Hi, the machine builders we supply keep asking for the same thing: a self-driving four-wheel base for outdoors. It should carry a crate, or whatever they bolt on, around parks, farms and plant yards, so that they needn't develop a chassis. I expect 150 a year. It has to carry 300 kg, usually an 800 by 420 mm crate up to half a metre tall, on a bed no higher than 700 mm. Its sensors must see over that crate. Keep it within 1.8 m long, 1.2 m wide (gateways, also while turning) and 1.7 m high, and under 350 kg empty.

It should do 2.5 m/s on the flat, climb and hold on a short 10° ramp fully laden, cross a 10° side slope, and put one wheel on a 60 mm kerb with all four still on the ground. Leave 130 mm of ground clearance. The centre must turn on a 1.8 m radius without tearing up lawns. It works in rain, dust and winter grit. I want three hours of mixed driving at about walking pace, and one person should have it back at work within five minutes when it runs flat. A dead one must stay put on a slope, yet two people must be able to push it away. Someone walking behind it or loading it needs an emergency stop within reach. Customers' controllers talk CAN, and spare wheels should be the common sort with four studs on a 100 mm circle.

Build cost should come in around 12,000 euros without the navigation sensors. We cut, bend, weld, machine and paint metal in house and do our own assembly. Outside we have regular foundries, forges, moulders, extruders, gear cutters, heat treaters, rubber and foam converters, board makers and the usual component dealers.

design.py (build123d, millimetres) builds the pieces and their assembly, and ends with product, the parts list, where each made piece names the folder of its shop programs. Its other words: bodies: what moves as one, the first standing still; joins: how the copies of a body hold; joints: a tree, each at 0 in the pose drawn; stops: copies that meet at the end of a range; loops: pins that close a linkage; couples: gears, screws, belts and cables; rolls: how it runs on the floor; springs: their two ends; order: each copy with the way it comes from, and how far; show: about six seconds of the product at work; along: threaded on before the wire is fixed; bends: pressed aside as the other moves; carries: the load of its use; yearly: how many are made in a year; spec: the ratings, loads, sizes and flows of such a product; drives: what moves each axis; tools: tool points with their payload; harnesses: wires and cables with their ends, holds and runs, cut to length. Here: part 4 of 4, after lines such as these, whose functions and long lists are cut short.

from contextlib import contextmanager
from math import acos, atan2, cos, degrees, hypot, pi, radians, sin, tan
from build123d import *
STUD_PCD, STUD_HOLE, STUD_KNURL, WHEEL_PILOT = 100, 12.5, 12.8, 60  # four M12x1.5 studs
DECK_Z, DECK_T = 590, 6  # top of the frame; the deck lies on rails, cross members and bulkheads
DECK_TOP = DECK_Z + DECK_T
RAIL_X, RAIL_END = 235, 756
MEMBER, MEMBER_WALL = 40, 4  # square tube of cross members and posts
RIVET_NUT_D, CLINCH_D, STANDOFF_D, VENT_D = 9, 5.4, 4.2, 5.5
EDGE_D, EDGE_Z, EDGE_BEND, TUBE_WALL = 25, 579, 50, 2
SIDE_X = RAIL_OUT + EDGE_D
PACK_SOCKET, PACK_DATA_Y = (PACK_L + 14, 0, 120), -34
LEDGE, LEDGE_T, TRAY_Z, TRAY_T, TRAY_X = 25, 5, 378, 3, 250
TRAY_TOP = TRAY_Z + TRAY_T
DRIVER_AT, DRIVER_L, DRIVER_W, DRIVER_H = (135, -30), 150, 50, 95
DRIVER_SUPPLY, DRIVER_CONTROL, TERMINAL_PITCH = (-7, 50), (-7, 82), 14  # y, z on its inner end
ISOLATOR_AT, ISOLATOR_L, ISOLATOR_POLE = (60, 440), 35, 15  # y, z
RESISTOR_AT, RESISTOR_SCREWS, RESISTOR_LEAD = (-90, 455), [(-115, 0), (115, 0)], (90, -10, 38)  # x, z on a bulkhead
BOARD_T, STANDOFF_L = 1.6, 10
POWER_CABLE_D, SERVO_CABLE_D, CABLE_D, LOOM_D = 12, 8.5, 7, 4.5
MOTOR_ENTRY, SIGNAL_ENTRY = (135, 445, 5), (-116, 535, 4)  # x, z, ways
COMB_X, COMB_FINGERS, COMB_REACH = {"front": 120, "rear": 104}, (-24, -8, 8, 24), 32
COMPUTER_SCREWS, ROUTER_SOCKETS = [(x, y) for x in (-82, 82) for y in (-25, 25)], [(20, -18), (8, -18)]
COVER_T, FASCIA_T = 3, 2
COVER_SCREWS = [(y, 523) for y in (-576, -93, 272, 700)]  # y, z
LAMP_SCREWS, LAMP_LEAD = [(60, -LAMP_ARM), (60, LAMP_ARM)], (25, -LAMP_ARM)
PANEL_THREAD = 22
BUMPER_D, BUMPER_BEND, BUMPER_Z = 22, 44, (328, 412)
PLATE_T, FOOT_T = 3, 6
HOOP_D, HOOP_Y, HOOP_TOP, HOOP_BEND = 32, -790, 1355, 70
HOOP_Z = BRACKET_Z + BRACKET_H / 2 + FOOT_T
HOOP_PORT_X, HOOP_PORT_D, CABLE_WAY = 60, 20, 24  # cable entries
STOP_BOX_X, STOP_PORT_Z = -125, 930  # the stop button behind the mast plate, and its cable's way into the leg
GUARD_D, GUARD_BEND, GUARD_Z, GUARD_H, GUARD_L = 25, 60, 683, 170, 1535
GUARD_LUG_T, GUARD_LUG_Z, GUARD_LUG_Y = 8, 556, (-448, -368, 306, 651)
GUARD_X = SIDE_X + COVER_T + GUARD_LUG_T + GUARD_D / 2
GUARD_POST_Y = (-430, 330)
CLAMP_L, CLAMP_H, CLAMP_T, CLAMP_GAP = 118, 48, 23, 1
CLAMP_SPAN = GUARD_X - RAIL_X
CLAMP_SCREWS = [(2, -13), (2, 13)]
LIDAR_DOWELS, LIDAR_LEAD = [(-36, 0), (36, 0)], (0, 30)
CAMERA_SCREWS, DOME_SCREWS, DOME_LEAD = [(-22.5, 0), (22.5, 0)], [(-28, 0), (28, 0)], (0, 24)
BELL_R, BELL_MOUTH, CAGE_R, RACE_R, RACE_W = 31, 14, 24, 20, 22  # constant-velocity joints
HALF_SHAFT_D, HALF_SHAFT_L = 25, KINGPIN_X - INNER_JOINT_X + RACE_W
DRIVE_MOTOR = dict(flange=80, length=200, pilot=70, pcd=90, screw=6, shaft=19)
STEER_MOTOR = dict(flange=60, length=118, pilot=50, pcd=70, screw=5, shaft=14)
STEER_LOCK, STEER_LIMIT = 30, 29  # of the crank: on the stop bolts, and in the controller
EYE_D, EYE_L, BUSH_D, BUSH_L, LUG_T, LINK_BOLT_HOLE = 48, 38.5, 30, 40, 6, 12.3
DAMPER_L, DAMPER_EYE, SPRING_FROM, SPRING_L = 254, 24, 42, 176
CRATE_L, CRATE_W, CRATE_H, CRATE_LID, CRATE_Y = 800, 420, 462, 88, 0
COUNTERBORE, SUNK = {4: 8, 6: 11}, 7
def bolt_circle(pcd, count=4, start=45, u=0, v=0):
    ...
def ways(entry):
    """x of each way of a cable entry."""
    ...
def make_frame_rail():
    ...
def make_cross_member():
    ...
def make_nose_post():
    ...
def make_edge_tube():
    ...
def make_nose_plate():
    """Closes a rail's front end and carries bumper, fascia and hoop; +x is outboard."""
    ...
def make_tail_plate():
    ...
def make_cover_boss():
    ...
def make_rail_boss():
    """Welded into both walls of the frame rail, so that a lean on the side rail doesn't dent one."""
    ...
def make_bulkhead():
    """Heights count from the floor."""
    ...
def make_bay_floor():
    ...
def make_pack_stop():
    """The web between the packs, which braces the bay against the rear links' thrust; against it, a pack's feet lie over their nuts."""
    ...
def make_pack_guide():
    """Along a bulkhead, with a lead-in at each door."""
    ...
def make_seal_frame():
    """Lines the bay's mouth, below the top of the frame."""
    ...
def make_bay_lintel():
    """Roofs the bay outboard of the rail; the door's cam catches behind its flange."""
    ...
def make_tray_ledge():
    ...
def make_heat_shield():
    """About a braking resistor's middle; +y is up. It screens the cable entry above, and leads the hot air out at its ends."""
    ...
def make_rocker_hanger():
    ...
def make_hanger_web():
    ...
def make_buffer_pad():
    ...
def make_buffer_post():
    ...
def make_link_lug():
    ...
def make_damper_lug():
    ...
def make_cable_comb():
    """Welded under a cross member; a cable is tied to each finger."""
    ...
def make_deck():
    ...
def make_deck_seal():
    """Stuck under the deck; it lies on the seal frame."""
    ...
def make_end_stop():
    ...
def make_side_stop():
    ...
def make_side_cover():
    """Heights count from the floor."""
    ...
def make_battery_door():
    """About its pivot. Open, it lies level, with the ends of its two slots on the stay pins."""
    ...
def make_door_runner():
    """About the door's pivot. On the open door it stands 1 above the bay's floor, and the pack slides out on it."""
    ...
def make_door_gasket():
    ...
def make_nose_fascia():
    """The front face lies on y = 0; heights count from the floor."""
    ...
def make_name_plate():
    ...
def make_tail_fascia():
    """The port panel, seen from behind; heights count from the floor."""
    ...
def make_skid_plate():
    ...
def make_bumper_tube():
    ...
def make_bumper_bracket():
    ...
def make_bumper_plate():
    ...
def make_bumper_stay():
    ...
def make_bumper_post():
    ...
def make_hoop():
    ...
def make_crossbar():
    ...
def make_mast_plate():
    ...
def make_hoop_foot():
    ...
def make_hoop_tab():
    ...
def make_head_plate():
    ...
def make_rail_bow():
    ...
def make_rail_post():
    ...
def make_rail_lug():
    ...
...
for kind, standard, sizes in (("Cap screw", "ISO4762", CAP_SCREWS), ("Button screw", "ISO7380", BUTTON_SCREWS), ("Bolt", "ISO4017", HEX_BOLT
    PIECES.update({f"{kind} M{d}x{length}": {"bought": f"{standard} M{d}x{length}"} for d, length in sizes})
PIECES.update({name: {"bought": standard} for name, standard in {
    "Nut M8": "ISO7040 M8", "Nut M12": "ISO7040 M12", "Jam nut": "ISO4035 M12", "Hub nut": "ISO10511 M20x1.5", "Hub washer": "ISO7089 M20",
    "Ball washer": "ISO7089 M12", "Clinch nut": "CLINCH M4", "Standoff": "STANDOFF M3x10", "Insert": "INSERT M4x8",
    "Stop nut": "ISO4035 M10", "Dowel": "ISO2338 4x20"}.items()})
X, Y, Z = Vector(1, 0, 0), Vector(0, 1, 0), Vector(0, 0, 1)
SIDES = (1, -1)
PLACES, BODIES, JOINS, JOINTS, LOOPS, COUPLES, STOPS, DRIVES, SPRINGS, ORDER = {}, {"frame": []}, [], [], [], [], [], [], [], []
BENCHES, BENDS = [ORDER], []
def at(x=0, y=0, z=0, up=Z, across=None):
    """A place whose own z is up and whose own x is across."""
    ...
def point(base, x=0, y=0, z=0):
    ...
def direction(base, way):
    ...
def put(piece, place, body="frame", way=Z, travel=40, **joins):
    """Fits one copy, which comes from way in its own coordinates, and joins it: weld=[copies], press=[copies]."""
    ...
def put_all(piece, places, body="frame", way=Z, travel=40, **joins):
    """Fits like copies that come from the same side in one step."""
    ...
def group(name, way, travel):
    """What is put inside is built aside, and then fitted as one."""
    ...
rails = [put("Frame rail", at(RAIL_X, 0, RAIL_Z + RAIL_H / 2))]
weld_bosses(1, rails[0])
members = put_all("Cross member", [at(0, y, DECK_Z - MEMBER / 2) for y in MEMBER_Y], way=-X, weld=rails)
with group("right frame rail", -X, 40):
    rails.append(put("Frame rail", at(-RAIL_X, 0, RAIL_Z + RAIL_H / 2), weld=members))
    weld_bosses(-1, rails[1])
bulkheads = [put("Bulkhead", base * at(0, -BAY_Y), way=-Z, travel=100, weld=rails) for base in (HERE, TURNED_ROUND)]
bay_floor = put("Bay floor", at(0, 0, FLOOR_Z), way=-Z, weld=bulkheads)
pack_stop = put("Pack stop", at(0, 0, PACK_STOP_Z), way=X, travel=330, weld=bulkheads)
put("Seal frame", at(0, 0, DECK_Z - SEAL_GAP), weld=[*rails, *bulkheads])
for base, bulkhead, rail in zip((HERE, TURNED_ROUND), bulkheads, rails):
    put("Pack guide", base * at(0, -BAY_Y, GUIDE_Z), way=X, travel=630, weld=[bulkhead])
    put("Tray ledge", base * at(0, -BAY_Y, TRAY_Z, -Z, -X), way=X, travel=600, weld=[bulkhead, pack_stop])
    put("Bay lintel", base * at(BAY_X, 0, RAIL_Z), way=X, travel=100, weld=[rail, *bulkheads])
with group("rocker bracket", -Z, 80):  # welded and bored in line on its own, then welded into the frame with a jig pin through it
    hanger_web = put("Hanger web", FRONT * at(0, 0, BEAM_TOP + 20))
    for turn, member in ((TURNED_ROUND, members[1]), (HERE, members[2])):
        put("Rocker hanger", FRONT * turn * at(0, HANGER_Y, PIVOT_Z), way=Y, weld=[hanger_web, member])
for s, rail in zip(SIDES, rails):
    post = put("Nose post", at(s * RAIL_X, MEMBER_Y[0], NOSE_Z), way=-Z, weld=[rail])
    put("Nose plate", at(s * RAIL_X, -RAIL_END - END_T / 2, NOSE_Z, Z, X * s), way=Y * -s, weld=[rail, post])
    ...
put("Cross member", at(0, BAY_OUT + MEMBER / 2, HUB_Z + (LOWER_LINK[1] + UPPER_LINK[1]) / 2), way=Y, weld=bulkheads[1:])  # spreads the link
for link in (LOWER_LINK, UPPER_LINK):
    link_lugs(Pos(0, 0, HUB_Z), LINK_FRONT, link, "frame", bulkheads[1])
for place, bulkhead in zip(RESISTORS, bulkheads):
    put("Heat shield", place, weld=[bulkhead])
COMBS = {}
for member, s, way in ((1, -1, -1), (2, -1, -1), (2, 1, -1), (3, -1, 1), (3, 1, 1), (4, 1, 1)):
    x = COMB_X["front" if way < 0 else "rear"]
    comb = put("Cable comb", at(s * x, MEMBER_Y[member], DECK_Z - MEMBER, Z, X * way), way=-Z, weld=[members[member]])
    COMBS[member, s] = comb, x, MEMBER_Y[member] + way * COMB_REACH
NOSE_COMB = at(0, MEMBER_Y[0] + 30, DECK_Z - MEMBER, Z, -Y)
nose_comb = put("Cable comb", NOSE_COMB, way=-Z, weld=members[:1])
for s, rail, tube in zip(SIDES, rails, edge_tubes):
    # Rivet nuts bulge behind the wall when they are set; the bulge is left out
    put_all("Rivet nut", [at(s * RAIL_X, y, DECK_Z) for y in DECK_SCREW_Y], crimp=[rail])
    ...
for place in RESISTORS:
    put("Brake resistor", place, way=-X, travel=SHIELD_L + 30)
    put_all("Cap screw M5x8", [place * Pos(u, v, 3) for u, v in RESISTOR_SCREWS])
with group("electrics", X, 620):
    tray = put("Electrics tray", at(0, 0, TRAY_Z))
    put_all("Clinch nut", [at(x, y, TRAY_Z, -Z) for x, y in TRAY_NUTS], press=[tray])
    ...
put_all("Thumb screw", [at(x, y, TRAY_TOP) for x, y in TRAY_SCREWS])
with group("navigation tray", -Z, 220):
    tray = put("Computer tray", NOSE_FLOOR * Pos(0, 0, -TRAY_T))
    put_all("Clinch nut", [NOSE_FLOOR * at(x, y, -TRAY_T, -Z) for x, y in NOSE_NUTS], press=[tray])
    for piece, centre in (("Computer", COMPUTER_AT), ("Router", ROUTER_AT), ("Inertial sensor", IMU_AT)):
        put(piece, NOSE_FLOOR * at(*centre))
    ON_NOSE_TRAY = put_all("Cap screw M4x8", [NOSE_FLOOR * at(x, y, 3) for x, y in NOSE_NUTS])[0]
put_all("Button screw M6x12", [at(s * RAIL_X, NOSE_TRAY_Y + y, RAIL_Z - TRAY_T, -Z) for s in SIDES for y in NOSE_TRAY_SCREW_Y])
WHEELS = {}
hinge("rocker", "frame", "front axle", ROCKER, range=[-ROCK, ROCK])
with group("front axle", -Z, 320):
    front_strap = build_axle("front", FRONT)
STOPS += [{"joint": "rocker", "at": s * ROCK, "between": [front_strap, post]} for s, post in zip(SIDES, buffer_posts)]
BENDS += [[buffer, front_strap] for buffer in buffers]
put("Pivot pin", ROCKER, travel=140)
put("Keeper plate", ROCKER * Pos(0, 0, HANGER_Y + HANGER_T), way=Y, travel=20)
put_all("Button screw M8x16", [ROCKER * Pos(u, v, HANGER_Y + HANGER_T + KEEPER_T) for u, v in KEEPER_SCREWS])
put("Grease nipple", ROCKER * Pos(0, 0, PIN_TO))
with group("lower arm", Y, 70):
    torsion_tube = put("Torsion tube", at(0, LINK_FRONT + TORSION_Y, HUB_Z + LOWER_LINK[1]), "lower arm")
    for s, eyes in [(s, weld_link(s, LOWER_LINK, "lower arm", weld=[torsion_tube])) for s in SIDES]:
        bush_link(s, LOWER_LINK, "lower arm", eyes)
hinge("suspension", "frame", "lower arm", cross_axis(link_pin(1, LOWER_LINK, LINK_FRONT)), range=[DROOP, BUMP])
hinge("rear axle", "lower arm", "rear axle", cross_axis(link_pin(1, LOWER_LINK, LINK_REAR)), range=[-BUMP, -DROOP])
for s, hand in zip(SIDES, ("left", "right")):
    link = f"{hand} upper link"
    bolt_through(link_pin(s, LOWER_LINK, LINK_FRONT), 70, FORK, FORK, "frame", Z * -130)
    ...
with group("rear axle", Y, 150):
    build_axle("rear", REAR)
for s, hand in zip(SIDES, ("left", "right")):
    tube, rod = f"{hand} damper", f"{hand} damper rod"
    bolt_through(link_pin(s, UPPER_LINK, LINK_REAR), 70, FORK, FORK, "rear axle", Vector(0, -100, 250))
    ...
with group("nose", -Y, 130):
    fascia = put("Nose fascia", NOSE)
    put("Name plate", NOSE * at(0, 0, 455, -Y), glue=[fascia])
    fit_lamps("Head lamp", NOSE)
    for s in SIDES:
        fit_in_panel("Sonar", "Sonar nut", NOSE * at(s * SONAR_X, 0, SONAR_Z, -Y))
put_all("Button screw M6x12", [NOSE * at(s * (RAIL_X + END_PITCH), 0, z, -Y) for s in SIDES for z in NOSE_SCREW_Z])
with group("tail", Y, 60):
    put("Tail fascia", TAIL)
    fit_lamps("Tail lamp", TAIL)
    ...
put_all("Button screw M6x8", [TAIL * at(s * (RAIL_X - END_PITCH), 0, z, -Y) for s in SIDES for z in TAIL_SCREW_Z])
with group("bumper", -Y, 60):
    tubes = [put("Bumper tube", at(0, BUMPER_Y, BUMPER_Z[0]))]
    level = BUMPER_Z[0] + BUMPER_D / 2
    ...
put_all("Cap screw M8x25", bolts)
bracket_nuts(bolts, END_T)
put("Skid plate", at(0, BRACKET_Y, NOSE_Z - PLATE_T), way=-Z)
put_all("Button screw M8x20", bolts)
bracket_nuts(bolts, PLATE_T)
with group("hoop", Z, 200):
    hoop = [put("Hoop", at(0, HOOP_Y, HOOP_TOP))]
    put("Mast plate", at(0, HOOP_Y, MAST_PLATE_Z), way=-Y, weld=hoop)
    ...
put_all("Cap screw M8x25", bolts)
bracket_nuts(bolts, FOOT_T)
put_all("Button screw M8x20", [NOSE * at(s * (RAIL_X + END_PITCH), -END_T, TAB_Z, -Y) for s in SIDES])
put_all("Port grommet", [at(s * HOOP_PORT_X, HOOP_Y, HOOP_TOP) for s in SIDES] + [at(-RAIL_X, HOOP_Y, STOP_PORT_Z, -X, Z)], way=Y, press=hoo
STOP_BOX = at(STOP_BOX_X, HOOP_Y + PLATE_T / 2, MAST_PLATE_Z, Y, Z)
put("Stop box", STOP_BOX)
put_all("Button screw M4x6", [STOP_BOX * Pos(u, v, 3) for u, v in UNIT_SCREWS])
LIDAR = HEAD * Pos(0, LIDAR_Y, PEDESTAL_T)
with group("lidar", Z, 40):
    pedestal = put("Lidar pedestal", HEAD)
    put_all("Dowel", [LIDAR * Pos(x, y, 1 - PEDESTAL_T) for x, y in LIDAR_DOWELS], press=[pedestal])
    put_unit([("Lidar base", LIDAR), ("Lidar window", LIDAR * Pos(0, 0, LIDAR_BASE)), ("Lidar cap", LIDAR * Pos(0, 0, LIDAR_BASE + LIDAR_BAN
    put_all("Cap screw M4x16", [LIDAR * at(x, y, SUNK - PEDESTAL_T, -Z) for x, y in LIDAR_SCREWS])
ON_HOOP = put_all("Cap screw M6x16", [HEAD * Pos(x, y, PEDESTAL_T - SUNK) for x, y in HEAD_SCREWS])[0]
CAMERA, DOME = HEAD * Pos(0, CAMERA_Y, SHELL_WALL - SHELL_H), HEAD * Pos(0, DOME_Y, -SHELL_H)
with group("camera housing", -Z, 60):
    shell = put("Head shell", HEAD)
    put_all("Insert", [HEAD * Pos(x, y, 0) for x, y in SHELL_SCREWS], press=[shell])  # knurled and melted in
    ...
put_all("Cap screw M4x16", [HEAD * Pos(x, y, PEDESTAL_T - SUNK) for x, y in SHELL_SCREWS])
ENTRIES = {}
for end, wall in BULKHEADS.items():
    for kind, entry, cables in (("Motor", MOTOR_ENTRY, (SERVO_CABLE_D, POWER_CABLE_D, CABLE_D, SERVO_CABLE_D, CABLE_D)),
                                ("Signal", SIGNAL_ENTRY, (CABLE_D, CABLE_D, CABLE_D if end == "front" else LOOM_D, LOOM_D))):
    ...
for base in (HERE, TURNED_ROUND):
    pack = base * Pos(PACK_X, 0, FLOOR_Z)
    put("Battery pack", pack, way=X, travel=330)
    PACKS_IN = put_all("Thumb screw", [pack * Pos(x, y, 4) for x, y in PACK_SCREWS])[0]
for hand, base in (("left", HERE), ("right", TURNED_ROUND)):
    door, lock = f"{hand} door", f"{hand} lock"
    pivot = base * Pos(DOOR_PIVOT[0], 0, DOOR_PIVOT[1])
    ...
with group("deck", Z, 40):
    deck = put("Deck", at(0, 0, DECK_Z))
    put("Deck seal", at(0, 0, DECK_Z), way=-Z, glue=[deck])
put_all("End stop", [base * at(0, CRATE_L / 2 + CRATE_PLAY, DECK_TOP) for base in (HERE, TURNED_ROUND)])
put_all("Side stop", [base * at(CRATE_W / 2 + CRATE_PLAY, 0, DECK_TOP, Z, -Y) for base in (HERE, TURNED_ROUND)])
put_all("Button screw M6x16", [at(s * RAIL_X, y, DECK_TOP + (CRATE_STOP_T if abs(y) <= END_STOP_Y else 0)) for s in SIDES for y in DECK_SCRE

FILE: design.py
for s, hand in zip(SIDES, ("left", "right")):
    put("Side cover", at(s * (SIDE_X + COVER_T / 2)), way=X * s, travel=60)
    put_all("Button screw M8x16", [at(s * (SIDE_X + COVER_T), y, z, X * s) for y, z in COVER_SCREWS])
    lugs = [at(s * (SIDE_X + COVER_T), y, GUARD_LUG_Z, X * s, Z) for y in GUARD_LUG_Y]
    with group(f"{hand} rail", X * s, 60):
        bows = [put("Rail bow", at(s * GUARD_X, HOOP_Y, GUARD_Z))]
        put("Rail post", at(s * GUARD_X, GUARD_POST_Y[0], GUARD_Z, Y, Z), travel=430, weld=bows)
        put_all("Rail lug", lugs[:2], way=-Z, weld=bows)
        with group(f"{hand} rear bow", Y, 40):
            bows.append(put("Rail bow", at(s * GUARD_X, HOOP_Y + GUARD_L, GUARD_Z, Z, -X), weld=bows))
            put("Rail post", at(s * GUARD_X, GUARD_POST_Y[1], GUARD_Z, -Y, Z), travel=380, weld=bows[1:])
            put_all("Rail lug", lugs[2:], way=-Z, weld=bows[1:])
    put_all("Button screw M8x20", [lug * Pos(0, 0, GUARD_LUG_T) for lug in lugs])
    clamp = at(s * (RAIL_X + CLAMP_SPAN / 2), HOOP_Y, GUARD_Z, -Y, X * s)
    put("Clamp back", clamp * at(up=-Z))
    put("Clamp cap", clamp, clamp=[hoop[0], bows[0]])
    put_all("Cap screw M6x35", [clamp * Pos(u, v, CLAMP_GAP + CLAMP_T - SUNK) for u, v in CLAMP_SCREWS])
TYRES = []
for wheel, place in WHEELS.items():
    with group(f"{wheel} and tyre", direction(place, Z), 150):
        rim = put("Rim", place, wheel)
        TYRES.append([wheel, put("Tyre", place, wheel, travel=150, press=[rim])])  # levered over the flange and seated by its air
    put_all("Wheel nut", [place * Pos(u, v, 40) for u, v in bolt_circle(STUD_PCD)], wheel)
    put("Hub cap", place * Pos(0, 0, 54), wheel, snap=[rim])
put("Crate", at(0, CRATE_Y, DECK_TOP), travel=220, rests=[deck])


# Wiring
# 48 V: the left pack feeds the front axle and the right pack the rear one; they are never joined, so they may be changed one at a time.
#   Each lane: pack (50 A, 100 A for 10 s), a pole of the isolator, 50 A fuse, contactor with switched precharge, servo driver; all 16 mm2.
#   A driver takes 34 A at its rating (drive 21, steering 10, brake 0.3, losses) and 90 A at both peaks. What the pack can't take back,
#   its chopper sends to a braking resistor from 57 V on: 1.5 kW, and 300 W without end.
#   Diodes feed the two converters (5 A fuses) from either lane, and both lanes from the charging socket (10 A fuse), which so stays dead.
#   The charger's plug closes a pilot contact, which bars driving.
# Each driver: drive motor and its brake on one cable, steering motor, an encoder cable for each, and the resistor.
#   The motor cables' screens end on their earth pins; the encoder's cable also reports the brake's hand release.
# 12 V 10 A, vehicle converter: control board (3 A fuse), and from it lamps 1 A, the drivers' logic 0.6 A, sonars, CAN port and the stop loops.
#   Three stop buttons lie in two loops, in cables of their own. Loop A switches 12 V to the contactors' coils (0.5 A) and the drivers' enable inputs,
#   loop B the 0 V of those inputs; the controller compares them. Unpowered, the brakes close.
# 12 V 10 A, computer converter: the computer, which feeds lidar, dome camera and router (PoE), stereo camera and inertial sensor (USB).
#   The router's two aerials stand in the plastic sensor head; their coax runs down the hoop's left leg.
# The RJ45 and USB plugs in the nose and the head wear sealing hoods, which are left out
HARNESSES = []
HEAVY, DRIVER_AMPS, PACK_AMPS = "16 mm2 silicone", 34, 37


def harness(name, after, ends, runs, holds=None, **conductors):
    HARNESSES.append({"name": name, "after": after, "ends": ends, "holds": holds or {}, "runs": runs, **conductors})


def plug(on, by, place, row=X, **more):
    """An end whose wires leave along z of place."""
    return {"on": on, "by": by, "at": point(place), "out": direction(place, Z), "row": direction(place, row), **more}


def power_board(ref, **more):
    return {"board": "Power board-1", "ref": ref, "keyed": "labelled sleeve", **more}


def soldered(ref):
    return {"board": "Power board-1", "ref": ref, "by": "solder", "out": [0, 0, 1]}


def control_board(ref, **more):
    return {"board": "Control board-1", "ref": ref, **more}


def computer(by, x, y, z, out, **more):
    return plug("Computer-1", by, PLACES["Computer"][0] * at(x, y, z, out), **more)


def tie(member, s, finger, d=CABLE_D):
    """Under a finger of that member's comb on side s; the fingers count from the middle of the vehicle."""
    comb, x, y = COMBS[member, s]
    return {"tie": comb, "at": [s * (x + COMB_FINGERS[finger]), y, DECK_Z - MEMBER - PLATE_T - d / 2 - 0.3], "along": [0, 1, 0]}


def pair(plus, size, amps, pins=("2", "1")):
    return [[plus, f"a.{pins[0]}", f"b.{pins[0]}", f"{size} red", amps], ["GND", f"a.{pins[1]}", f"b.{pins[1]}", f"{size} black", amps]]


def cable(kind, d, *cores, pins=range(1, 9), far=None):
    """cores: net, colour and amps, on these pins; far: the pins at end b, if they are others."""
    lead = {"kind": kind, "d": d, "from": "a", "to": "b"}
    cores = [[net, str(a), str(b), colour, amps] for (net, colour, amps), a, b in zip(cores, pins, far or pins)]
    return [{**lead, "cores": cores} if cores else {**lead, "amps": 0.5}]


def signals(*cores, far=range(1, 9)):
    """Single wires: net, colour and amps, from pin 1 on."""
    return [[net, f"a.{a}", f"b.{b}", f"AWG22 {colour}", amps] for a, ((net, colour, amps), b) in enumerate(zip(cores, far), 1)]


def phases(amps):
    return [("U", "brown", amps), ("V", "black", amps), ("W", "grey", amps), ("PE", "green-yellow", 0)]


CAN = [("CAN_H", "yellow", 0.05), ("CAN_L", "green", 0.05)]
DRAIN, RETURN = ("GND", "clear", 0), ("GND", "black", 0.3)
ENCODER = [("ENC_5V", "red", 0.2), ("ENC_0V", "black", 0.2), ("DATA+", "blue", 0.02), ("DATA-", "violet", 0.02), ("CLOCK+", "white", 0.02), ("CLOCK-", "brown", 0.02),
           ("SCREEN", "clear", 0)]
IN_FRAME = "@tail"
ISOLATOR, IMU = (PLACES[piece][0] for piece in ("Isolator", "Inertial sensor"))
COMPUTER_CONVERTER, VEHICLE_CONVERTER = PLACES["Converter"]

for k, (hand, s, plus, minus, data, runs, watch) in enumerate((
        ("Left", -1, "J1", "J2", "J13", [["a", 58, "post", 75, "fork"], ["fork", 120, [185, 1, 460], [164, 23, 458], "pole"], ["fork", 95, "b"]],
         [470, [262, -50, 392], [225, -75, 402], [70, -75, 402], [35, -112, 420], [-50, -112, 424]]),
        ("Right", 1, "J4", "J5", "J12", [["a", 58, "post", 465, [-250, 30, 455], [-205, 85, 466], [0, 76, 466], "fork"], ["fork", 91, "pole"], ["fork", 120, [180, 98, 440], "b"]],
         [190, [-250, 30, 395], [-228, -5, 415], [-200, -25, 425]]))):
    pack, seat, net = f"Battery pack-{k + 1}", PLACES["Battery pack"][k], hand.upper()
    inlet, outlet = (plug("Isolator-1", "ferrule", ISOLATOR * at(s * ISOLATOR_POLE, v * ISOLATOR_POLE, -ISOLATOR_L, -Z)) for v in SIDES)
    post = {"tie": "Electrics tray-1", "at": [-s * (TRAY_X + 7), 0, TRAY_Z + 28], "along": [0, 0, 1]}
    fork = {"at": [220, 4, 460], "along": [-1, 0, 0]} if s < 0 else {"at": [120, 80, 462], "along": [1, 0, 0]}
    harness(f"{hand} pack", ON_TRAY, {"a": plug(pack, "SB50", seat * at(*PACK_SOCKET), Y, after=PACKS_IN), "pole": inlet, "b": soldered(minus)}, runs,
            {"post": post, "fork": fork}, wires=[[f"{net}_PACK", "a.2", "pole.1", f"{HEAVY} red", PACK_AMPS], ["GND", "a.1", "b.1", f"{HEAVY} black", PACK_AMPS]])
    harness(f"{hand} isolator lead", ON_TRAY, {"a": outlet, "b": soldered(plus)}, [["a", 57, "b"]], wires=[[f"{net}_48V", "a.1", "b.1", f"{HEAVY} red", PACK_AMPS]])
    harness(f"{hand} pack data", ON_TRAY, {"a": control_board(data), "b": plug(pack, "M8 3", seat * at(*PACK_SOCKET) * Pos(0, PACK_DATA_Y, 0), after=PACKS_IN)},
            [{"via": ["b", *watch, "a"], "cover": "twisted"}], wires=signals(*CAN, RETURN, far=(1, 4, 3)))
harness("Vehicle converter feed", ON_TRAY, {"a": power_board("J7"), "b": plug("Converter-2", "XT30", VEHICLE_CONVERTER * at(19, 0, 29), Y, keyed="white sleeve")},
        [["a", 105, [-8, -8, 440], "b"]], wires=pair("VEHICLE_48V", "AWG18", 1))
harness("Computer converter feed", ON_TRAY, {"a": power_board("J8"), "b": plug("Converter-1", "XT30", COMPUTER_CONVERTER * at(19, 0, 29), Y, keyed="blue sleeve")},
        [["a", 170, [-20, 0, 446], [5, -62, 446], "b"]], wires=pair("COMPUTER_48V", "AWG18", 2))
harness("Control board feed", ON_TRAY, {"a": control_board("J1"), "b": plug("Converter-2", "JST VH 2", VEHICLE_CONVERTER * at(-19, 0, 29), Y, keyed="white housing")},
        [["a", 110, [-50, -42, 442], "b"]], wires=pair("VEHICLE_12V", "AWG16", 2, ("1", "2")))
harness("Contactor coils", ON_TRAY, {"a": control_board("J2"), "b": power_board("J10")}, [["a", 165, [-100, -10, 415], [-48, -2, 410], [-40, 35, 410], "b"]],
        wires=signals(("COIL", "blue", 0.5), ("RUN", "orange", 0.5), ("PRECHARGE", "violet", 0.05), ("PILOT", "white", 0.01)))

for k, (end, s, member, supply, feed, control, orders) in enumerate((
        ("front", 1, 2, "J3", [104, [14, -14, 430]], "J3", [215, [-85, -44, 455], [-20, -38, 465]]),
        ("rear", -1, 3, "J6", [130, [-8, 55, 436]], "J4", [155, [-80, -20, 450], [-36, 10, 464]]))):
    title, driver, seat = end.title(), f"Servo driver-{k + 1}", PLACES["Servo driver"][k]
    terminals, socket = (seat * at(-DRIVER_L / 2 - 2, y, z, -X) for y, z in (DRIVER_SUPPLY, DRIVER_CONTROL))
    harness(f"{title} driver supply", ON_TRAY, {"a": soldered(supply), "b": plug(driver, "ferrule", terminals, pitch=TERMINAL_PITCH)},
            [["a", *feed, "b"]], wires=pair(f"{end.upper()}_48V", HEAVY, DRIVER_AMPS))
    harness(f"{title} driver control", ON_TRAY, {"a": control_board(control, keyed="labelled sleeve"), "b": plug(driver, "JST XH 6", socket)},
            [{"via": ["a", *orders, "b"], "cover": "twisted"}], wires=signals(("RUN", "orange", 0.05), *CAN, ("RUN_0V", "violet", 0.05), ("+12V", "red", 0.3), RETURN))
    drive, steer = ([plug(f"{piece}-{k + 1}", by, PLACES[piece][k] * at(size["flange"] / 2 + 6, 0, z, X)) for by, z in zip((power, "M12 8"), motor_sockets(**size))]
                    for piece, size, power in (("Drive motor", DRIVE_MOTOR, "M23 6"), ("Steering motor", STEER_MOTOR, "M12 power")))
    resistor = plug(f"Brake resistor-{k + 1}", "lead", PLACES["Brake resistor"][k] * at(*RESISTOR_LEAD))
    for way, (x, (name, inner, outer, run, conductors)) in enumerate(zip(ways(MOTOR_ENTRY), (
            ("brake resistor", "XT60", resistor, [72, "entry", 155], cable("2x2.5 silicone cable", SERVO_CABLE_D, ("CHOPPER", "black", 12), ("LINK", "red", 12))),
            ("drive motor", "Powerpole 2x3", drive[0], [70, "entry", 262, "tie", 285],
             cable("4x4+2x0.5 screened robot cable", POWER_CABLE_D, *phases(21), ("BRAKE+", "red 0.5 mm2", 0.3), ("BRAKE-", "blue 0.5 mm2", 0.3), far=(1, 2, 6, 3, 4, 5))),
            ("drive encoder", "Micro-Fit 2x4", drive[1], [77, "entry", 262, "tie", 305], cable("7x0.25 screened robot cable", CABLE_D, *ENCODER, ("RELEASED", "grey", 0.01))),
            ("steering motor", "Mega-Fit 2x2", steer[0], [72, "entry", 212], cable("4x1.5 screened robot cable", SERVO_CABLE_D, *phases(10))),
            ("steering encoder", "Micro-Fit 2x5", steer[1], [77, "entry", 232], cable("7x0.25 screened robot cable", CABLE_D, *ENCODER))))):
        holds = {"entry": ENTRIES[end, "Motor", way], **({"tie": tie(member, s, way + k, conductors[0]["d"])} if "tie" in run else {})}
        terminal = seat * at(x - DRIVER_AT[0], -DRIVER_W / 2 - 3, MOTOR_ENTRY[1] - TRAY_TOP, -Y)
        harness(f"{title} {name}", IN_FRAME, {"a": plug(driver, inner, terminal), "b": outer}, [["a", *run, "b"]], holds, cables=conductors)


def signal_holds(end, way, *members, d=CABLE_D):
    """A way of the signal entry, and the same finger of the combs that follow."""
    return {"entry": ENTRIES[end, "Signal", way], **{name: tie(member, -1 if end == "front" else 1, way, d) for name, member in zip(("first", "second"), members)}}


def panel_lead(piece):
    return plug(f"{piece}-1", "lead", PLACES[piece][0] * at(0, 0, -28, -Z))


harness("Computer supply", IN_FRAME, {"a": plug("Converter-1", "JST VH 2", COMPUTER_CONVERTER * at(-19, 0, 29), Y, keyed="blue housing"),
                                      "b": computer("M12 power", -35, 40, 28, Y)},
        [["a", 200, [-40, -72, 500], "entry", 242, "first", 210, [-92, -480, 490], "b"]], signal_holds("front", 0, 2),
        cables=cable("2x1.3 cable", CABLE_D, ("COMPUTER_12V", "red", 5), ("GND", "black", 5), far=(1, 3)))  # T-coded, IEC 61076-2-111
# Both CAN sockets as in CiA 303-1: 1 screen, 2 V+, 3 GND, 4 CAN_H, 5 CAN_L
harness("Computer CAN", IN_FRAME, {"a": control_board("J5", keyed="blue housing"), "b": computer("M12 5", -63, 40, 28, Y)}, [["a", 195, "entry", 242, "first", 215, "b"]],
        signal_holds("front", 1, 2), cables=cable("4x0.34 screened cable", CABLE_D, DRAIN, RETURN, *CAN, pins=(1, 3, 4, 5)))
harness("CAN port", IN_FRAME, {"a": control_board("J8", keyed="white housing"), "b": panel_lead("CAN socket")},
        [["a", 445, [-140, -20, 510], [10, 25, 545], "entry", 242, "first", 205, "second", 240, "b"]], signal_holds("rear", 0, 3, 4),
        cables=cable("4x0.34 screened cable", CABLE_D, DRAIN, ("+12V", "red", 0.3), RETURN, *CAN))
harness("Charging", IN_FRAME, {"a": power_board("J9"), "b": panel_lead("Charging socket")}, [["a", 212, [150, 58, 490], "entry", 242, "first", 205, "second", 215, "b"]],
        signal_holds("rear", 1, 3, 4), cables=cable("3x1.3 cable", CABLE_D, ("GND", "black", 8), ("CHARGE_48V", "red", 8), ("PILOT", "white", 0.01)))


def lamp_ends(piece):
    return {f"lamp{k}": plug(f"{piece}-{k}", "M8 3", place * at(*LAMP_LEAD, -8, -Z)) for k, place in enumerate(PLACES[piece], 1)}


def lamp_wires(pin):
    return [[net, f"a.{pin + 2 * k + n}", f"lamp{k + 1}.{2 * n + 1}", f"AWG22 {colour}", 0.25]
            for k in (0, 1) for n, (net, colour) in enumerate((("+12V", "red"), ("LAMPS", "white")))]


def sleeved(*runs):
    return [{"via": run, "cover": "sleeve"} for run in runs]


harness("Nose loom", IN_FRAME,
        {"a": control_board("J6"), **lamp_ends("Head lamp"),
         **{f"sonar{k}": plug(f"Sonar-{k}", "M12 4", place * at(0, 0, -22, -Z), exit=[0, 0, 1]) for k, place in enumerate(PLACES["Sonar"], 1)}},
        sleeved(["a", 195, "entry", 242, "first", 180, "second", 80, "right", 115, "lamp2"],
                ["right", 195, [-165, -705, 525], [-195, -724, 500], "sonar2"], ["right", 180, "left", 170, [120, -678, 505], "lamp1"],
                ["left", 235, [165, -712, 530], [195, -724, 500], "sonar1"]),
        {**signal_holds("front", 2, 2, 1), "right": {"at": [-128, -620, 542], "along": [0, -1, 0]},
         "left": {"tie": nose_comb, "at": point(NOSE_COMB, COMB_FINGERS[0], COMB_REACH, -PLATE_T - 3), "along": [1, 0, 0]}},
        wires=lamp_wires(7) + [[net, f"a.{3 * k + n}", f"sonar{k + 1}.{pin}", f"AWG22 {colour}", 0.05] for k, hand in enumerate(("LEFT", "RIGHT"))
                               for n, (net, pin, colour) in enumerate((("+12V", 1, "brown"), ("GND", 3, "blue"), (f"{hand}_ECHO", 4, "black")), 1)])  # IEC 60947-5-2
harness("Tail lamps", IN_FRAME, {"a": control_board("J7"), **lamp_ends("Tail lamp")},
        sleeved(["a", 475, [-120, -25, 510], [40, 15, 555], "entry", 242, "first", 205, "second", 40, "fork", 130, "lamp2"], ["fork", 320, [-40, 655, 535], "lamp1"]),
        {**signal_holds("rear", 2, 3, 4, d=LOOM_D), "fork": {"at": [112, 610, 545], "along": [0, 1, 0]}}, wires=lamp_wires(1))
harness("Tail stops", IN_FRAME,
        {"a": control_board("J10", keyed="red housing"),
         **{f"stop{k}": plug(f"Stop button-{k}", "ferrule", place * at(0, 0, -40, -Z), pitch=5) for k, place in enumerate(PLACES["Stop button"], 1)}},
        sleeved(["a", 490, [-105, -30, 505], [70, 5, 560], "entry", 242, "first", 205, "second", 55, "fork", 125, "stop2"], ["fork", 355, [-40, 670, 550], "stop1"]),
        {**signal_holds("rear", 3, 3, 4, d=LOOM_D), "fork": {"at": [130, 625, 548], "along": [0, 1, 0]}},
        wires=[[net, a, b, f"AWG22 {colour}", amps]
               for pin, nets, colour, amps in ((1, ("+12V", "BETWEEN_A", "LOOP_A"), "orange", 0.6), (3, ("GND", "BETWEEN_B", "LOOP_B"), "violet", 0.1))
               for net, a, b in zip(nets, (f"a.{pin}", f"stop1.{pin + 1}", f"stop2.{pin + 1}"), (f"stop1.{pin}", f"stop2.{pin}", f"a.{pin + 1}"))])


def down_the_leg(s):
    return [[s * x, HOOP_Y + y, z] for x, y, z in ((HOOP_PORT_X, HOOP_D / 2 - 1, HOOP_TOP), (110, 0, HOOP_TOP), (RAIL_X - HOOP_BEND, 0, HOOP_TOP),
            (RAIL_X - 20, 0, HOOP_TOP - 20), (RAIL_X, 0, HOOP_TOP - HOOP_BEND), (RAIL_X, 0, HOOP_Z), (200, 0, 378), (140, 25, 385))]


harness("Lidar", ON_HOOP, {"a": plug("Lidar base-1", "lead", LIDAR * at(*LIDAR_LEAD, 0, -Z)), "b": computer("RJ45", 58, -40, 22, -Y)},
        [["a", 1505, *down_the_leg(1), [60, -745, 445], "b"]], cables=cable("Cat6", 4))
harness("Stereo camera", ON_HOOP, {"a": plug("Stereo camera-1", "USB-C", CAMERA * at(25, 12.5, 12.5, Y)), "b": computer("USB-A", 15, -40, 22, -Y)},
        [["a", 1525, [0, -745, 1335], *down_the_leg(-1), [-75, -750, 445], "b"]], cables=cable("USB cable", 4))
harness("Dome camera", ON_HOOP, {"a": plug("Dome camera-1", "lead", DOME * at(*DOME_LEAD)), "b": computer("RJ45", -30, -40, 22, -Y)},
        [["a", 1478, [-20, -738, 1352], *down_the_leg(-1), [-105, -738, 435], "b"]], cables=cable("Cat6", 4))
for k, (place, (x, y), length) in enumerate(zip(PLACES["Aerial"], ROUTER_SOCKETS, (1560, 1615)), 1):
    harness(f"Aerial {k}", ON_HOOP, {"a": plug(f"Aerial-{k}", "lead", place * at(0, -11, 4, -Y)), "b": plug("Router-1", "SMA", PLACES["Router"][0] * at(x, y, 42))},
            [["a", length, *[[-20, -752, 1325], [35, -748, 1350]][2 - k:], *down_the_leg(1), [135 + x, -735, 470], [135 + x, -690, 525], "b"]], cables=cable("coax", 2.8))
harness("Mast stop", "Stop box-1", {"a": control_board("J11", keyed="yellow housing"), "b": plug("Stop box-1", "lead", STOP_BOX * at(*STOP_BOX_LEAD, -Y))},
        [["a", 195, "entry", 242, "first", 180, "second", 1060, [-148, -650, 515], [-150, -728, 465], *down_the_leg(-1)[:4:-1], [-RAIL_X, HOOP_Y, STOP_PORT_Z - 25],
          [-RAIL_X, HOOP_Y + HOOP_D / 2, STOP_PORT_Z], [-215, -760, 955], "b"]], signal_holds("front", 3, 2, 1, d=LOOM_D),
        cables=cable("4x0.25 cable", LOOM_D, ("LOOP_A", "brown", 0.6), ("RUN", "white", 0.6), ("LOOP_B", "blue", 0.1), ("RUN_0V", "black", 0.1)))
harness("Router", ON_NOSE_TRAY, {"a": computer("RJ45", 75, 14, 22, X), "b": plug("Router-1", "RJ45", PLACES["Router"][0] * at(-12, 0, 34), Y)},
        [["a", 135, [100, -632, 520], "b"]], cables=cable("Cat6", 4))
harness("Inertial sensor", ON_NOSE_TRAY, {"a": computer("USB-A", 75, -28, 18, X), "b": plug("Inertial sensor-1", "lead", IMU * at(-18, 8, 18, -X))},
        [["a", 66, "b"]], cables=cable("USB cable", 4))


def placed(piece, shape):
    return [place * shape for place in PLACES[piece]]


if __name__ == "__main__":
    assembly = Compound(children=[
        *placed("Frame rail", make_frame_rail()),  # Frame rail
        *placed("Cross member", make_cross_member()),  # Cross member
        *placed("Nose post", make_nose_post()),  # Nose post
        *placed("Edge tube", make_edge_tube()),  # Edge tube
        *placed("Cover boss", make_cover_boss()),  # Cover boss
        *placed("Rail boss", make_rail_boss()),  # Rail boss
        *placed("Buffer post", make_buffer_post()),  # Buffer post
        *placed("Bay floor", make_bay_floor()),  # Bay floor
        *placed("Pack stop", make_pack_stop()),  # Pack stop
        *placed("Pack guide", make_pack_guide()),  # Pack guide
        *placed("Seal frame", make_seal_frame()),  # Seal frame
        *placed("Bay lintel", make_bay_lintel()),  # Bay lintel
        *placed("Tray ledge", make_tray_ledge()),  # Tray ledge
        *placed("Heat shield", make_heat_shield()),  # Heat shield
        *placed("Cable comb", make_cable_comb()),  # Cable comb
        *placed("Nose fascia", make_nose_fascia()),  # Nose fascia
        *placed("Tail fascia", make_tail_fascia()),  # Tail fascia
        *placed("Skid plate", make_skid_plate()),  # Skid plate
        *placed("Bumper tube", make_bumper_tube()),  # Bumper tube
        *placed("Bumper bracket", make_bumper_bracket()),  # Bumper bracket
        *placed("Bumper plate", make_bumper_plate()),  # Bumper plate
        *placed("Bumper stay", make_bumper_stay()),  # Bumper stay
        *placed("Bumper post", make_bumper_post()),  # Bumper post
        *placed("Hoop", make_hoop()),  # Hoop
        *placed("Crossbar", make_crossbar()),  # Crossbar
        *placed("Mast plate", make_mast_plate()),  # Mast plate
        *placed("Hoop foot", make_hoop_foot()),  # Hoop foot
        *placed("Hoop tab", make_hoop_tab()),  # Hoop tab
        *placed("Head plate", make_head_plate()),  # Head plate
        *placed("Rail bow", make_rail_bow()),  # Rail bow
        *placed("Rail post", make_rail_post()),  # Rail post
        *placed("Axle strap", make_axle_strap()),  # Axle strap
        *placed("Axle web", make_axle_web()),  # Axle web
        *placed("End stop", make_end_stop()),  # End stop
        *placed("Side stop", make_side_stop()),  # Side stop
        *placed("Nose plate", make_nose_plate()),  # Nose plate
        *placed("Tail plate", make_tail_plate()),  # Tail plate
        *placed("Rocker hanger", make_rocker_hanger()),  # Rocker hanger
        *placed("Hanger web", make_hanger_web()),  # Hanger web
        *placed("Buffer pad", make_buffer_pad()),  # Buffer pad
        *placed("Link lug", make_link_lug()),  # Link lug
        *placed("Damper lug", make_damper_lug()),  # Damper lug
        *placed("Axle cheek", make_axle_cheek()),  # Axle cheek
        *placed("Axle ear", make_axle_ear()),  # Axle ear
        *placed("Pivot tube", make_pivot_tube()),  # Pivot tube
        *placed("Link beam", make_link_beam()),  # Link beam
        *placed("Link eye", make_link_eye()),  # Link eye
        *placed("Torsion tube", make_torsion_tube()),  # Torsion tube
        *placed("Crank lever", make_crank_lever()),  # Crank lever
        *placed("Bulkhead", make_bulkhead()),  # Bulkhead
        *placed("Rail lug", make_rail_lug()),  # Rail lug
        *placed("Steering bracket", make_steering_bracket()),  # Steering bracket
        *placed("Stop tab", make_stop_tab()),  # Stop tab
        *placed("Kingpin shim", make_kingpin_shim()),  # Kingpin shim
        *placed("Steering arm", make_steering_arm()),  # Steering arm
        *placed("Bearing retainer", make_bearing_retainer()),  # Bearing retainer
        *placed("Keeper plate", make_keeper_plate()),  # Keeper plate
        *placed("Knuckle", make_knuckle()),  # Knuckle
        *placed("Wheel hub", make_wheel_hub()),  # Wheel hub
        *placed("Tie rod", make_tie_rod()),  # Tie rod
        *placed("Pivot pin", make_pivot_pin()),  # Pivot pin
        *placed("Kingpin", make_kingpin()),  # Kingpin
        *placed("Half shaft", make_half_shaft()),  # Half shaft
        *placed("Pivot bush", make_pivot_bush()),  # Pivot bush
        *placed("Coil spring", make_coil_spring()),  # Coil spring
        *placed("Deck", make_deck()),  # Deck
        *placed("Side cover", make_side_cover()),  # Side cover
        *placed("Battery door", make_battery_door()),  # Battery door
        *placed("Door runner", make_door_runner()),  # Door runner
        *placed("Electrics tray", make_electrics_tray()),  # Electrics tray
        *placed("Computer tray", make_computer_tray()),  # Computer tray
        *placed("Name plate", make_name_plate()),  # Name plate
        *placed("Clamp cap", make_clamp_cap()),  # Clamp cap
        *placed("Clamp back", make_clamp_back()),  # Clamp back
        *placed("Lidar pedestal", make_lidar_pedestal()),  # Lidar pedestal
        *placed("Head shell", make_head_shell()),  # Head shell
        *placed("Door gasket", make_door_gasket()),  # Door gasket
        *placed("Deck seal", make_deck_seal()),  # Deck seal
        *placed("Kingpin seal", make_kingpin_seal()),  # Kingpin seal

        *placed("Power board", make_power_board()),  # Power board
        *placed("Control board", make_control_board()),  # Control board
        *placed("Tyre", make_tyre()),  # Tyre
        *placed("Rim", make_rim()),  # Rim
        *placed("Hub cap", make_hub_cap()),  # Hub cap
        *placed("Wheel stud", make_wheel_stud()),  # Wheel stud
        *placed("Wheel nut", make_wheel_nut()),  # Wheel nut
        *placed("Wheel bearing outer", make_wheel_bearing_outer()),  # Wheel bearing outer
        *placed("Wheel bearing inner", make_wheel_bearing_inner()),  # Wheel bearing inner
        *placed("Kingpin bearing cup", make_kingpin_bearing_cup()),  # Kingpin bearing cup
        *placed("Kingpin bearing cone", make_kingpin_bearing_cone()),  # Kingpin bearing cone
        *placed("Outer joint", make_outer_joint()),  # Outer joint
        *placed("Joint cage", make_joint_cage()),  # Joint cage
        *placed("Outer joint race", make_joint_race(RACE_R)),  # Outer joint race
        *placed("Inner joint", make_inner_joint()),  # Inner joint
        *placed("Inner joint race", make_joint_race(CAGE_R)),  # Inner joint race
        *placed("Snap ring", make_snap_ring()),  # Snap ring
        *placed("Joint boot", make_joint_boot()),  # Joint boot
        *placed("Large boot clip", make_boot_clip(2 * BELL_R)),  # Large boot clip
        *placed("Small boot clip", make_boot_clip(HALF_SHAFT_D)),  # Small boot clip
        *placed("Rod end", make_rod_end()),  # Rod end
        *placed("Rod end ball", make_rod_end_ball()),  # Rod end ball
        *placed("Link bush", make_link_bush()),  # Link bush
        *placed("Link sleeve", make_sleeve(BUSH_L)),  # Link sleeve
        *placed("Damper body", make_damper_body()),  # Damper body
        *placed("Damper rod", make_damper_rod()),  # Damper rod
        *placed("Damper sleeve", make_sleeve(DAMPER_EYE)),  # Damper sleeve
        *placed("Spring collar", make_spring_collar()),  # Spring collar
        *placed("Bump stop", make_bump_stop()),  # Bump stop
        *placed("Rocker buffer", make_rocker_buffer()),  # Rocker buffer
        *placed("Grease nipple", make_grease_nipple()),  # Grease nipple
        *placed("Drive motor", make_drive_motor()),  # Drive motor
        *placed("Brake lever", make_brake_lever()),  # Brake lever
        *placed("Drive rotor", make_rotor(**DRIVE_MOTOR)),  # Drive rotor
        *placed("Steering motor", make_motor(**STEER_MOTOR)),  # Steering motor
        *placed("Steering rotor", make_rotor(**STEER_MOTOR)),  # Steering rotor
        *placed("Axle gearbox", make_axle_gearbox()),  # Axle gearbox
        *placed("Gearbox pinion", make_gearbox_pinion()),  # Gearbox pinion
        *placed("Gearbox layshaft", make_gearbox_layshaft()),  # Gearbox layshaft
        *placed("Differential", make_differential()),  # Differential
        *placed("Side gear", make_side_gear()),  # Side gear
        *placed("Steering reducer", make_steering_reducer()),  # Steering reducer
        *placed("Reducer carrier", make_reducer_carrier()),  # Reducer carrier
        *placed("Reducer sun", make_reducer_sun()),  # Reducer sun
        *placed("Battery pack", make_battery_pack()),  # Battery pack
        *placed("Servo driver", make_servo_driver()),  # Servo driver
        *placed("Converter", make_converter()),  # Converter
        *placed("Brake resistor", make_brake_resistor()),  # Brake resistor
        *placed("Isolator", make_isolator()),  # Isolator
        *placed("Stop button", make_stop_button()),  # Stop button
        *placed("Stop box", make_stop_box()),  # Stop box
        *placed("Charging socket", make_panel_socket(CHARGING_SHELL, 3)),  # Charging socket
        *placed("Charging cap", make_socket_cap(CHARGING_SHELL)),  # Charging cap
        *placed("CAN socket", make_panel_socket(CAN_SHELL, 5)),  # CAN socket
        *placed("CAN cap", make_socket_cap(CAN_SHELL)),  # CAN cap
        *placed("Sonar", make_sonar()),  # Sonar
        *placed("Head lamp", make_lamp()),  # Head lamp
        *placed("Tail lamp", make_lamp()),  # Tail lamp
        *placed("Computer", make_computer()),  # Computer
        *placed("Router", make_router()),  # Router
        *placed("Aerial", make_aerial()),  # Aerial
        *placed("Inertial sensor", make_inertial_sensor()),  # Inertial sensor
        *placed("Lidar base", make_lidar_base()),  # Lidar base
        *placed("Lidar window", make_lidar_window()),  # Lidar window
        *placed("Lidar cap", make_lidar_cap()),  # Lidar cap
        *placed("Stereo camera", make_stereo_camera()),  # Stereo camera
        *placed("Dome camera", make_dome_camera()),  # Dome camera
        *placed("Motor cable entry", make_entry_frame(MOTOR_ENTRY[2])),  # Motor cable entry
        *placed("Signal cable entry", make_entry_frame(SIGNAL_ENTRY[2])),  # Signal cable entry
        *placed("Entry grommet 12", make_entry_grommet(POWER_CABLE_D)),  # Entry grommet 12
        *placed("Entry grommet 8", make_entry_grommet(SERVO_CABLE_D)),  # Entry grommet 8
        *placed("Entry grommet 7", make_entry_grommet(CABLE_D)),  # Entry grommet 7
        *placed("Entry grommet 4", make_entry_grommet(LOOM_D)),  # Entry grommet 4
        *placed("Lock body", make_lock_body()),  # Lock body
        *placed("Lock plug", make_lock_plug()),  # Lock plug
        *placed("Lock cam", make_lock_cam()),  # Lock cam
        *placed("Sonar nut", make_nut(18, 22, 3)),  # Sonar nut
        *placed("Lock nut", make_nut(19, 22, 3)),  # Lock nut
        *placed("Panel nut", make_nut(PANEL_THREAD, 27, 3)),  # Panel nut
        *placed("Door pivot", make_door_pivot()),  # Door pivot
        *placed("Thumb screw", make_thumb_screw()),  # Thumb screw
        *placed("Port grommet", make_port_grommet()),  # Port grommet
        *placed("Foot grommet", make_foot_grommet()),  # Foot grommet
        *placed("Rivet nut", make_ring(6, RIVET_NUT_D, -10)),  # Rivet nut
        *placed("Bumper plug", make_tube_plug(BUMPER_D)),  # Bumper plug
        *placed("Edge plug", make_tube_plug(EDGE_D)),  # Edge plug
        *placed("Crate", make_crate()),  # Crate
        *placed("Cap screw M4x8", make_cap_screw(4, 8)),  # Cap screw M4x8
        *placed("Cap screw M4x16", make_cap_screw(4, 16)),  # Cap screw M4x16
        *placed("Cap screw M5x8", make_cap_screw(5, 8)),  # Cap screw M5x8
        *placed("Cap screw M5x12", make_cap_screw(5, 12)),  # Cap screw M5x12
        *placed("Cap screw M5x16", make_cap_screw(5, 16)),  # Cap screw M5x16
        *placed("Cap screw M6x16", make_cap_screw(6, 16)),  # Cap screw M6x16
        *placed("Cap screw M6x20", make_cap_screw(6, 20)),  # Cap screw M6x20
        *placed("Cap screw M6x35", make_cap_screw(6, 35)),  # Cap screw M6x35
        *placed("Cap screw M8x25", make_cap_screw(8, 25)),  # Cap screw M8x25
        *placed("Cap screw M10x25", make_cap_screw(10, 25)),  # Cap screw M10x25
        *placed("Button screw M3x6", make_button_screw(3, 6)),  # Button screw M3x6
        *placed("Button screw M4x6", make_button_screw(4, 6)),  # Button screw M4x6
        *placed("Button screw M6x8", make_button_screw(6, 8)),  # Button screw M6x8
        *placed("Button screw M6x12", make_button_screw(6, 12)),  # Button screw M6x12
        *placed("Button screw M6x16", make_button_screw(6, 16)),  # Button screw M6x16
        *placed("Button screw M8x16", make_button_screw(8, 16)),  # Button screw M8x16
        *placed("Button screw M8x20", make_button_screw(8, 20)),  # Button screw M8x20
        *placed("Bolt M8x30", make_hex_bolt(8, 30)),  # Bolt M8x30
        *placed("Bolt M10x30", make_hex_bolt(10, 30)),  # Bolt M10x30
        *placed("Bolt M12x45", make_hex_bolt(12, 45)),  # Bolt M12x45
        *placed("Bolt M12x55", make_hex_bolt(12, 55)),  # Bolt M12x55
        *placed("Bolt M12x70", make_hex_bolt(12, 70)),  # Bolt M12x70
        *placed("Bolt M12x100", make_hex_bolt(12, 100)),  # Bolt M12x100
        *placed("Nut M8", make_nut(8, 13, 6.8, 2.4)),  # Nut M8
        *placed("Nut M12", make_nut(12, 18, 10.8, 3.6)),  # Nut M12
        *placed("Jam nut", make_nut(12, 18, 6)),  # Jam nut
        *placed("Hub nut", make_nut(20, 30, 18, 6)),  # Hub nut
        *placed("Hub washer", make_ring(21, 37, 3)),  # Hub washer
        *placed("Ball washer", make_ring(13, 24, 2.5)),  # Ball washer
        *placed("Clinch nut", make_clinch_nut()),  # Clinch nut
        *placed("Standoff", make_ring(3, 4.2, STANDOFF_L)),  # Standoff
        *placed("Insert", make_ring(4, 5, -8)),  # Insert
        *placed("Stop nut", make_nut(10, 16, 5)),  # Stop nut
        *placed("Dowel", make_dowel()),  # Dowel
    ])

product = {
    "name": "Four-wheel outdoor cargo robot",
    "yearly": 150,
    "pieces": PIECES, "bodies": BODIES, "joins": JOINS, "joints": JOINTS, "loops": LOOPS, "couples": COUPLES, "stops": STOPS,
    "springs": SPRINGS, "bends": BENDS, "drives": DRIVES, "harnesses": HARNESSES, "order": ORDER,
    "rolls": {"along": [0, -1, 0], "wheels": TYRES, "driven_by": TYRES[0][0]},
    "tools": [{"on": deck, "at": [0, 0, DECK_TOP], "payload_kg": 300}],
    "carries": [{"on": [deck], "newtons": 2943}],
    "show": [{"light": True, "seconds": 0.4},
             {"move": {"front differential": 180, "rear differential": 180}, "seconds": 1.6},
             {"move": {"front steering": STEER_LIMIT, "rear steering": -STEER_LIMIT}, "seconds": 0.7},
             {"move": {"front steering": -STEER_LIMIT, "rear steering": STEER_LIMIT}, "seconds": 1.3},
             {"move": {"front steering": 0, "rear steering": 0}, "seconds": 0.7},
             {"move": {"front differential": 0, "rear differential": 0}, "seconds": 1.6}],
    "spec": {"grams": 325000, "size": [1640, 917, 1496], "volts": 48, "watts": 2800, "mates": [["Wheel hub-1", f"PCD {STUD_PCD}"]]},
}
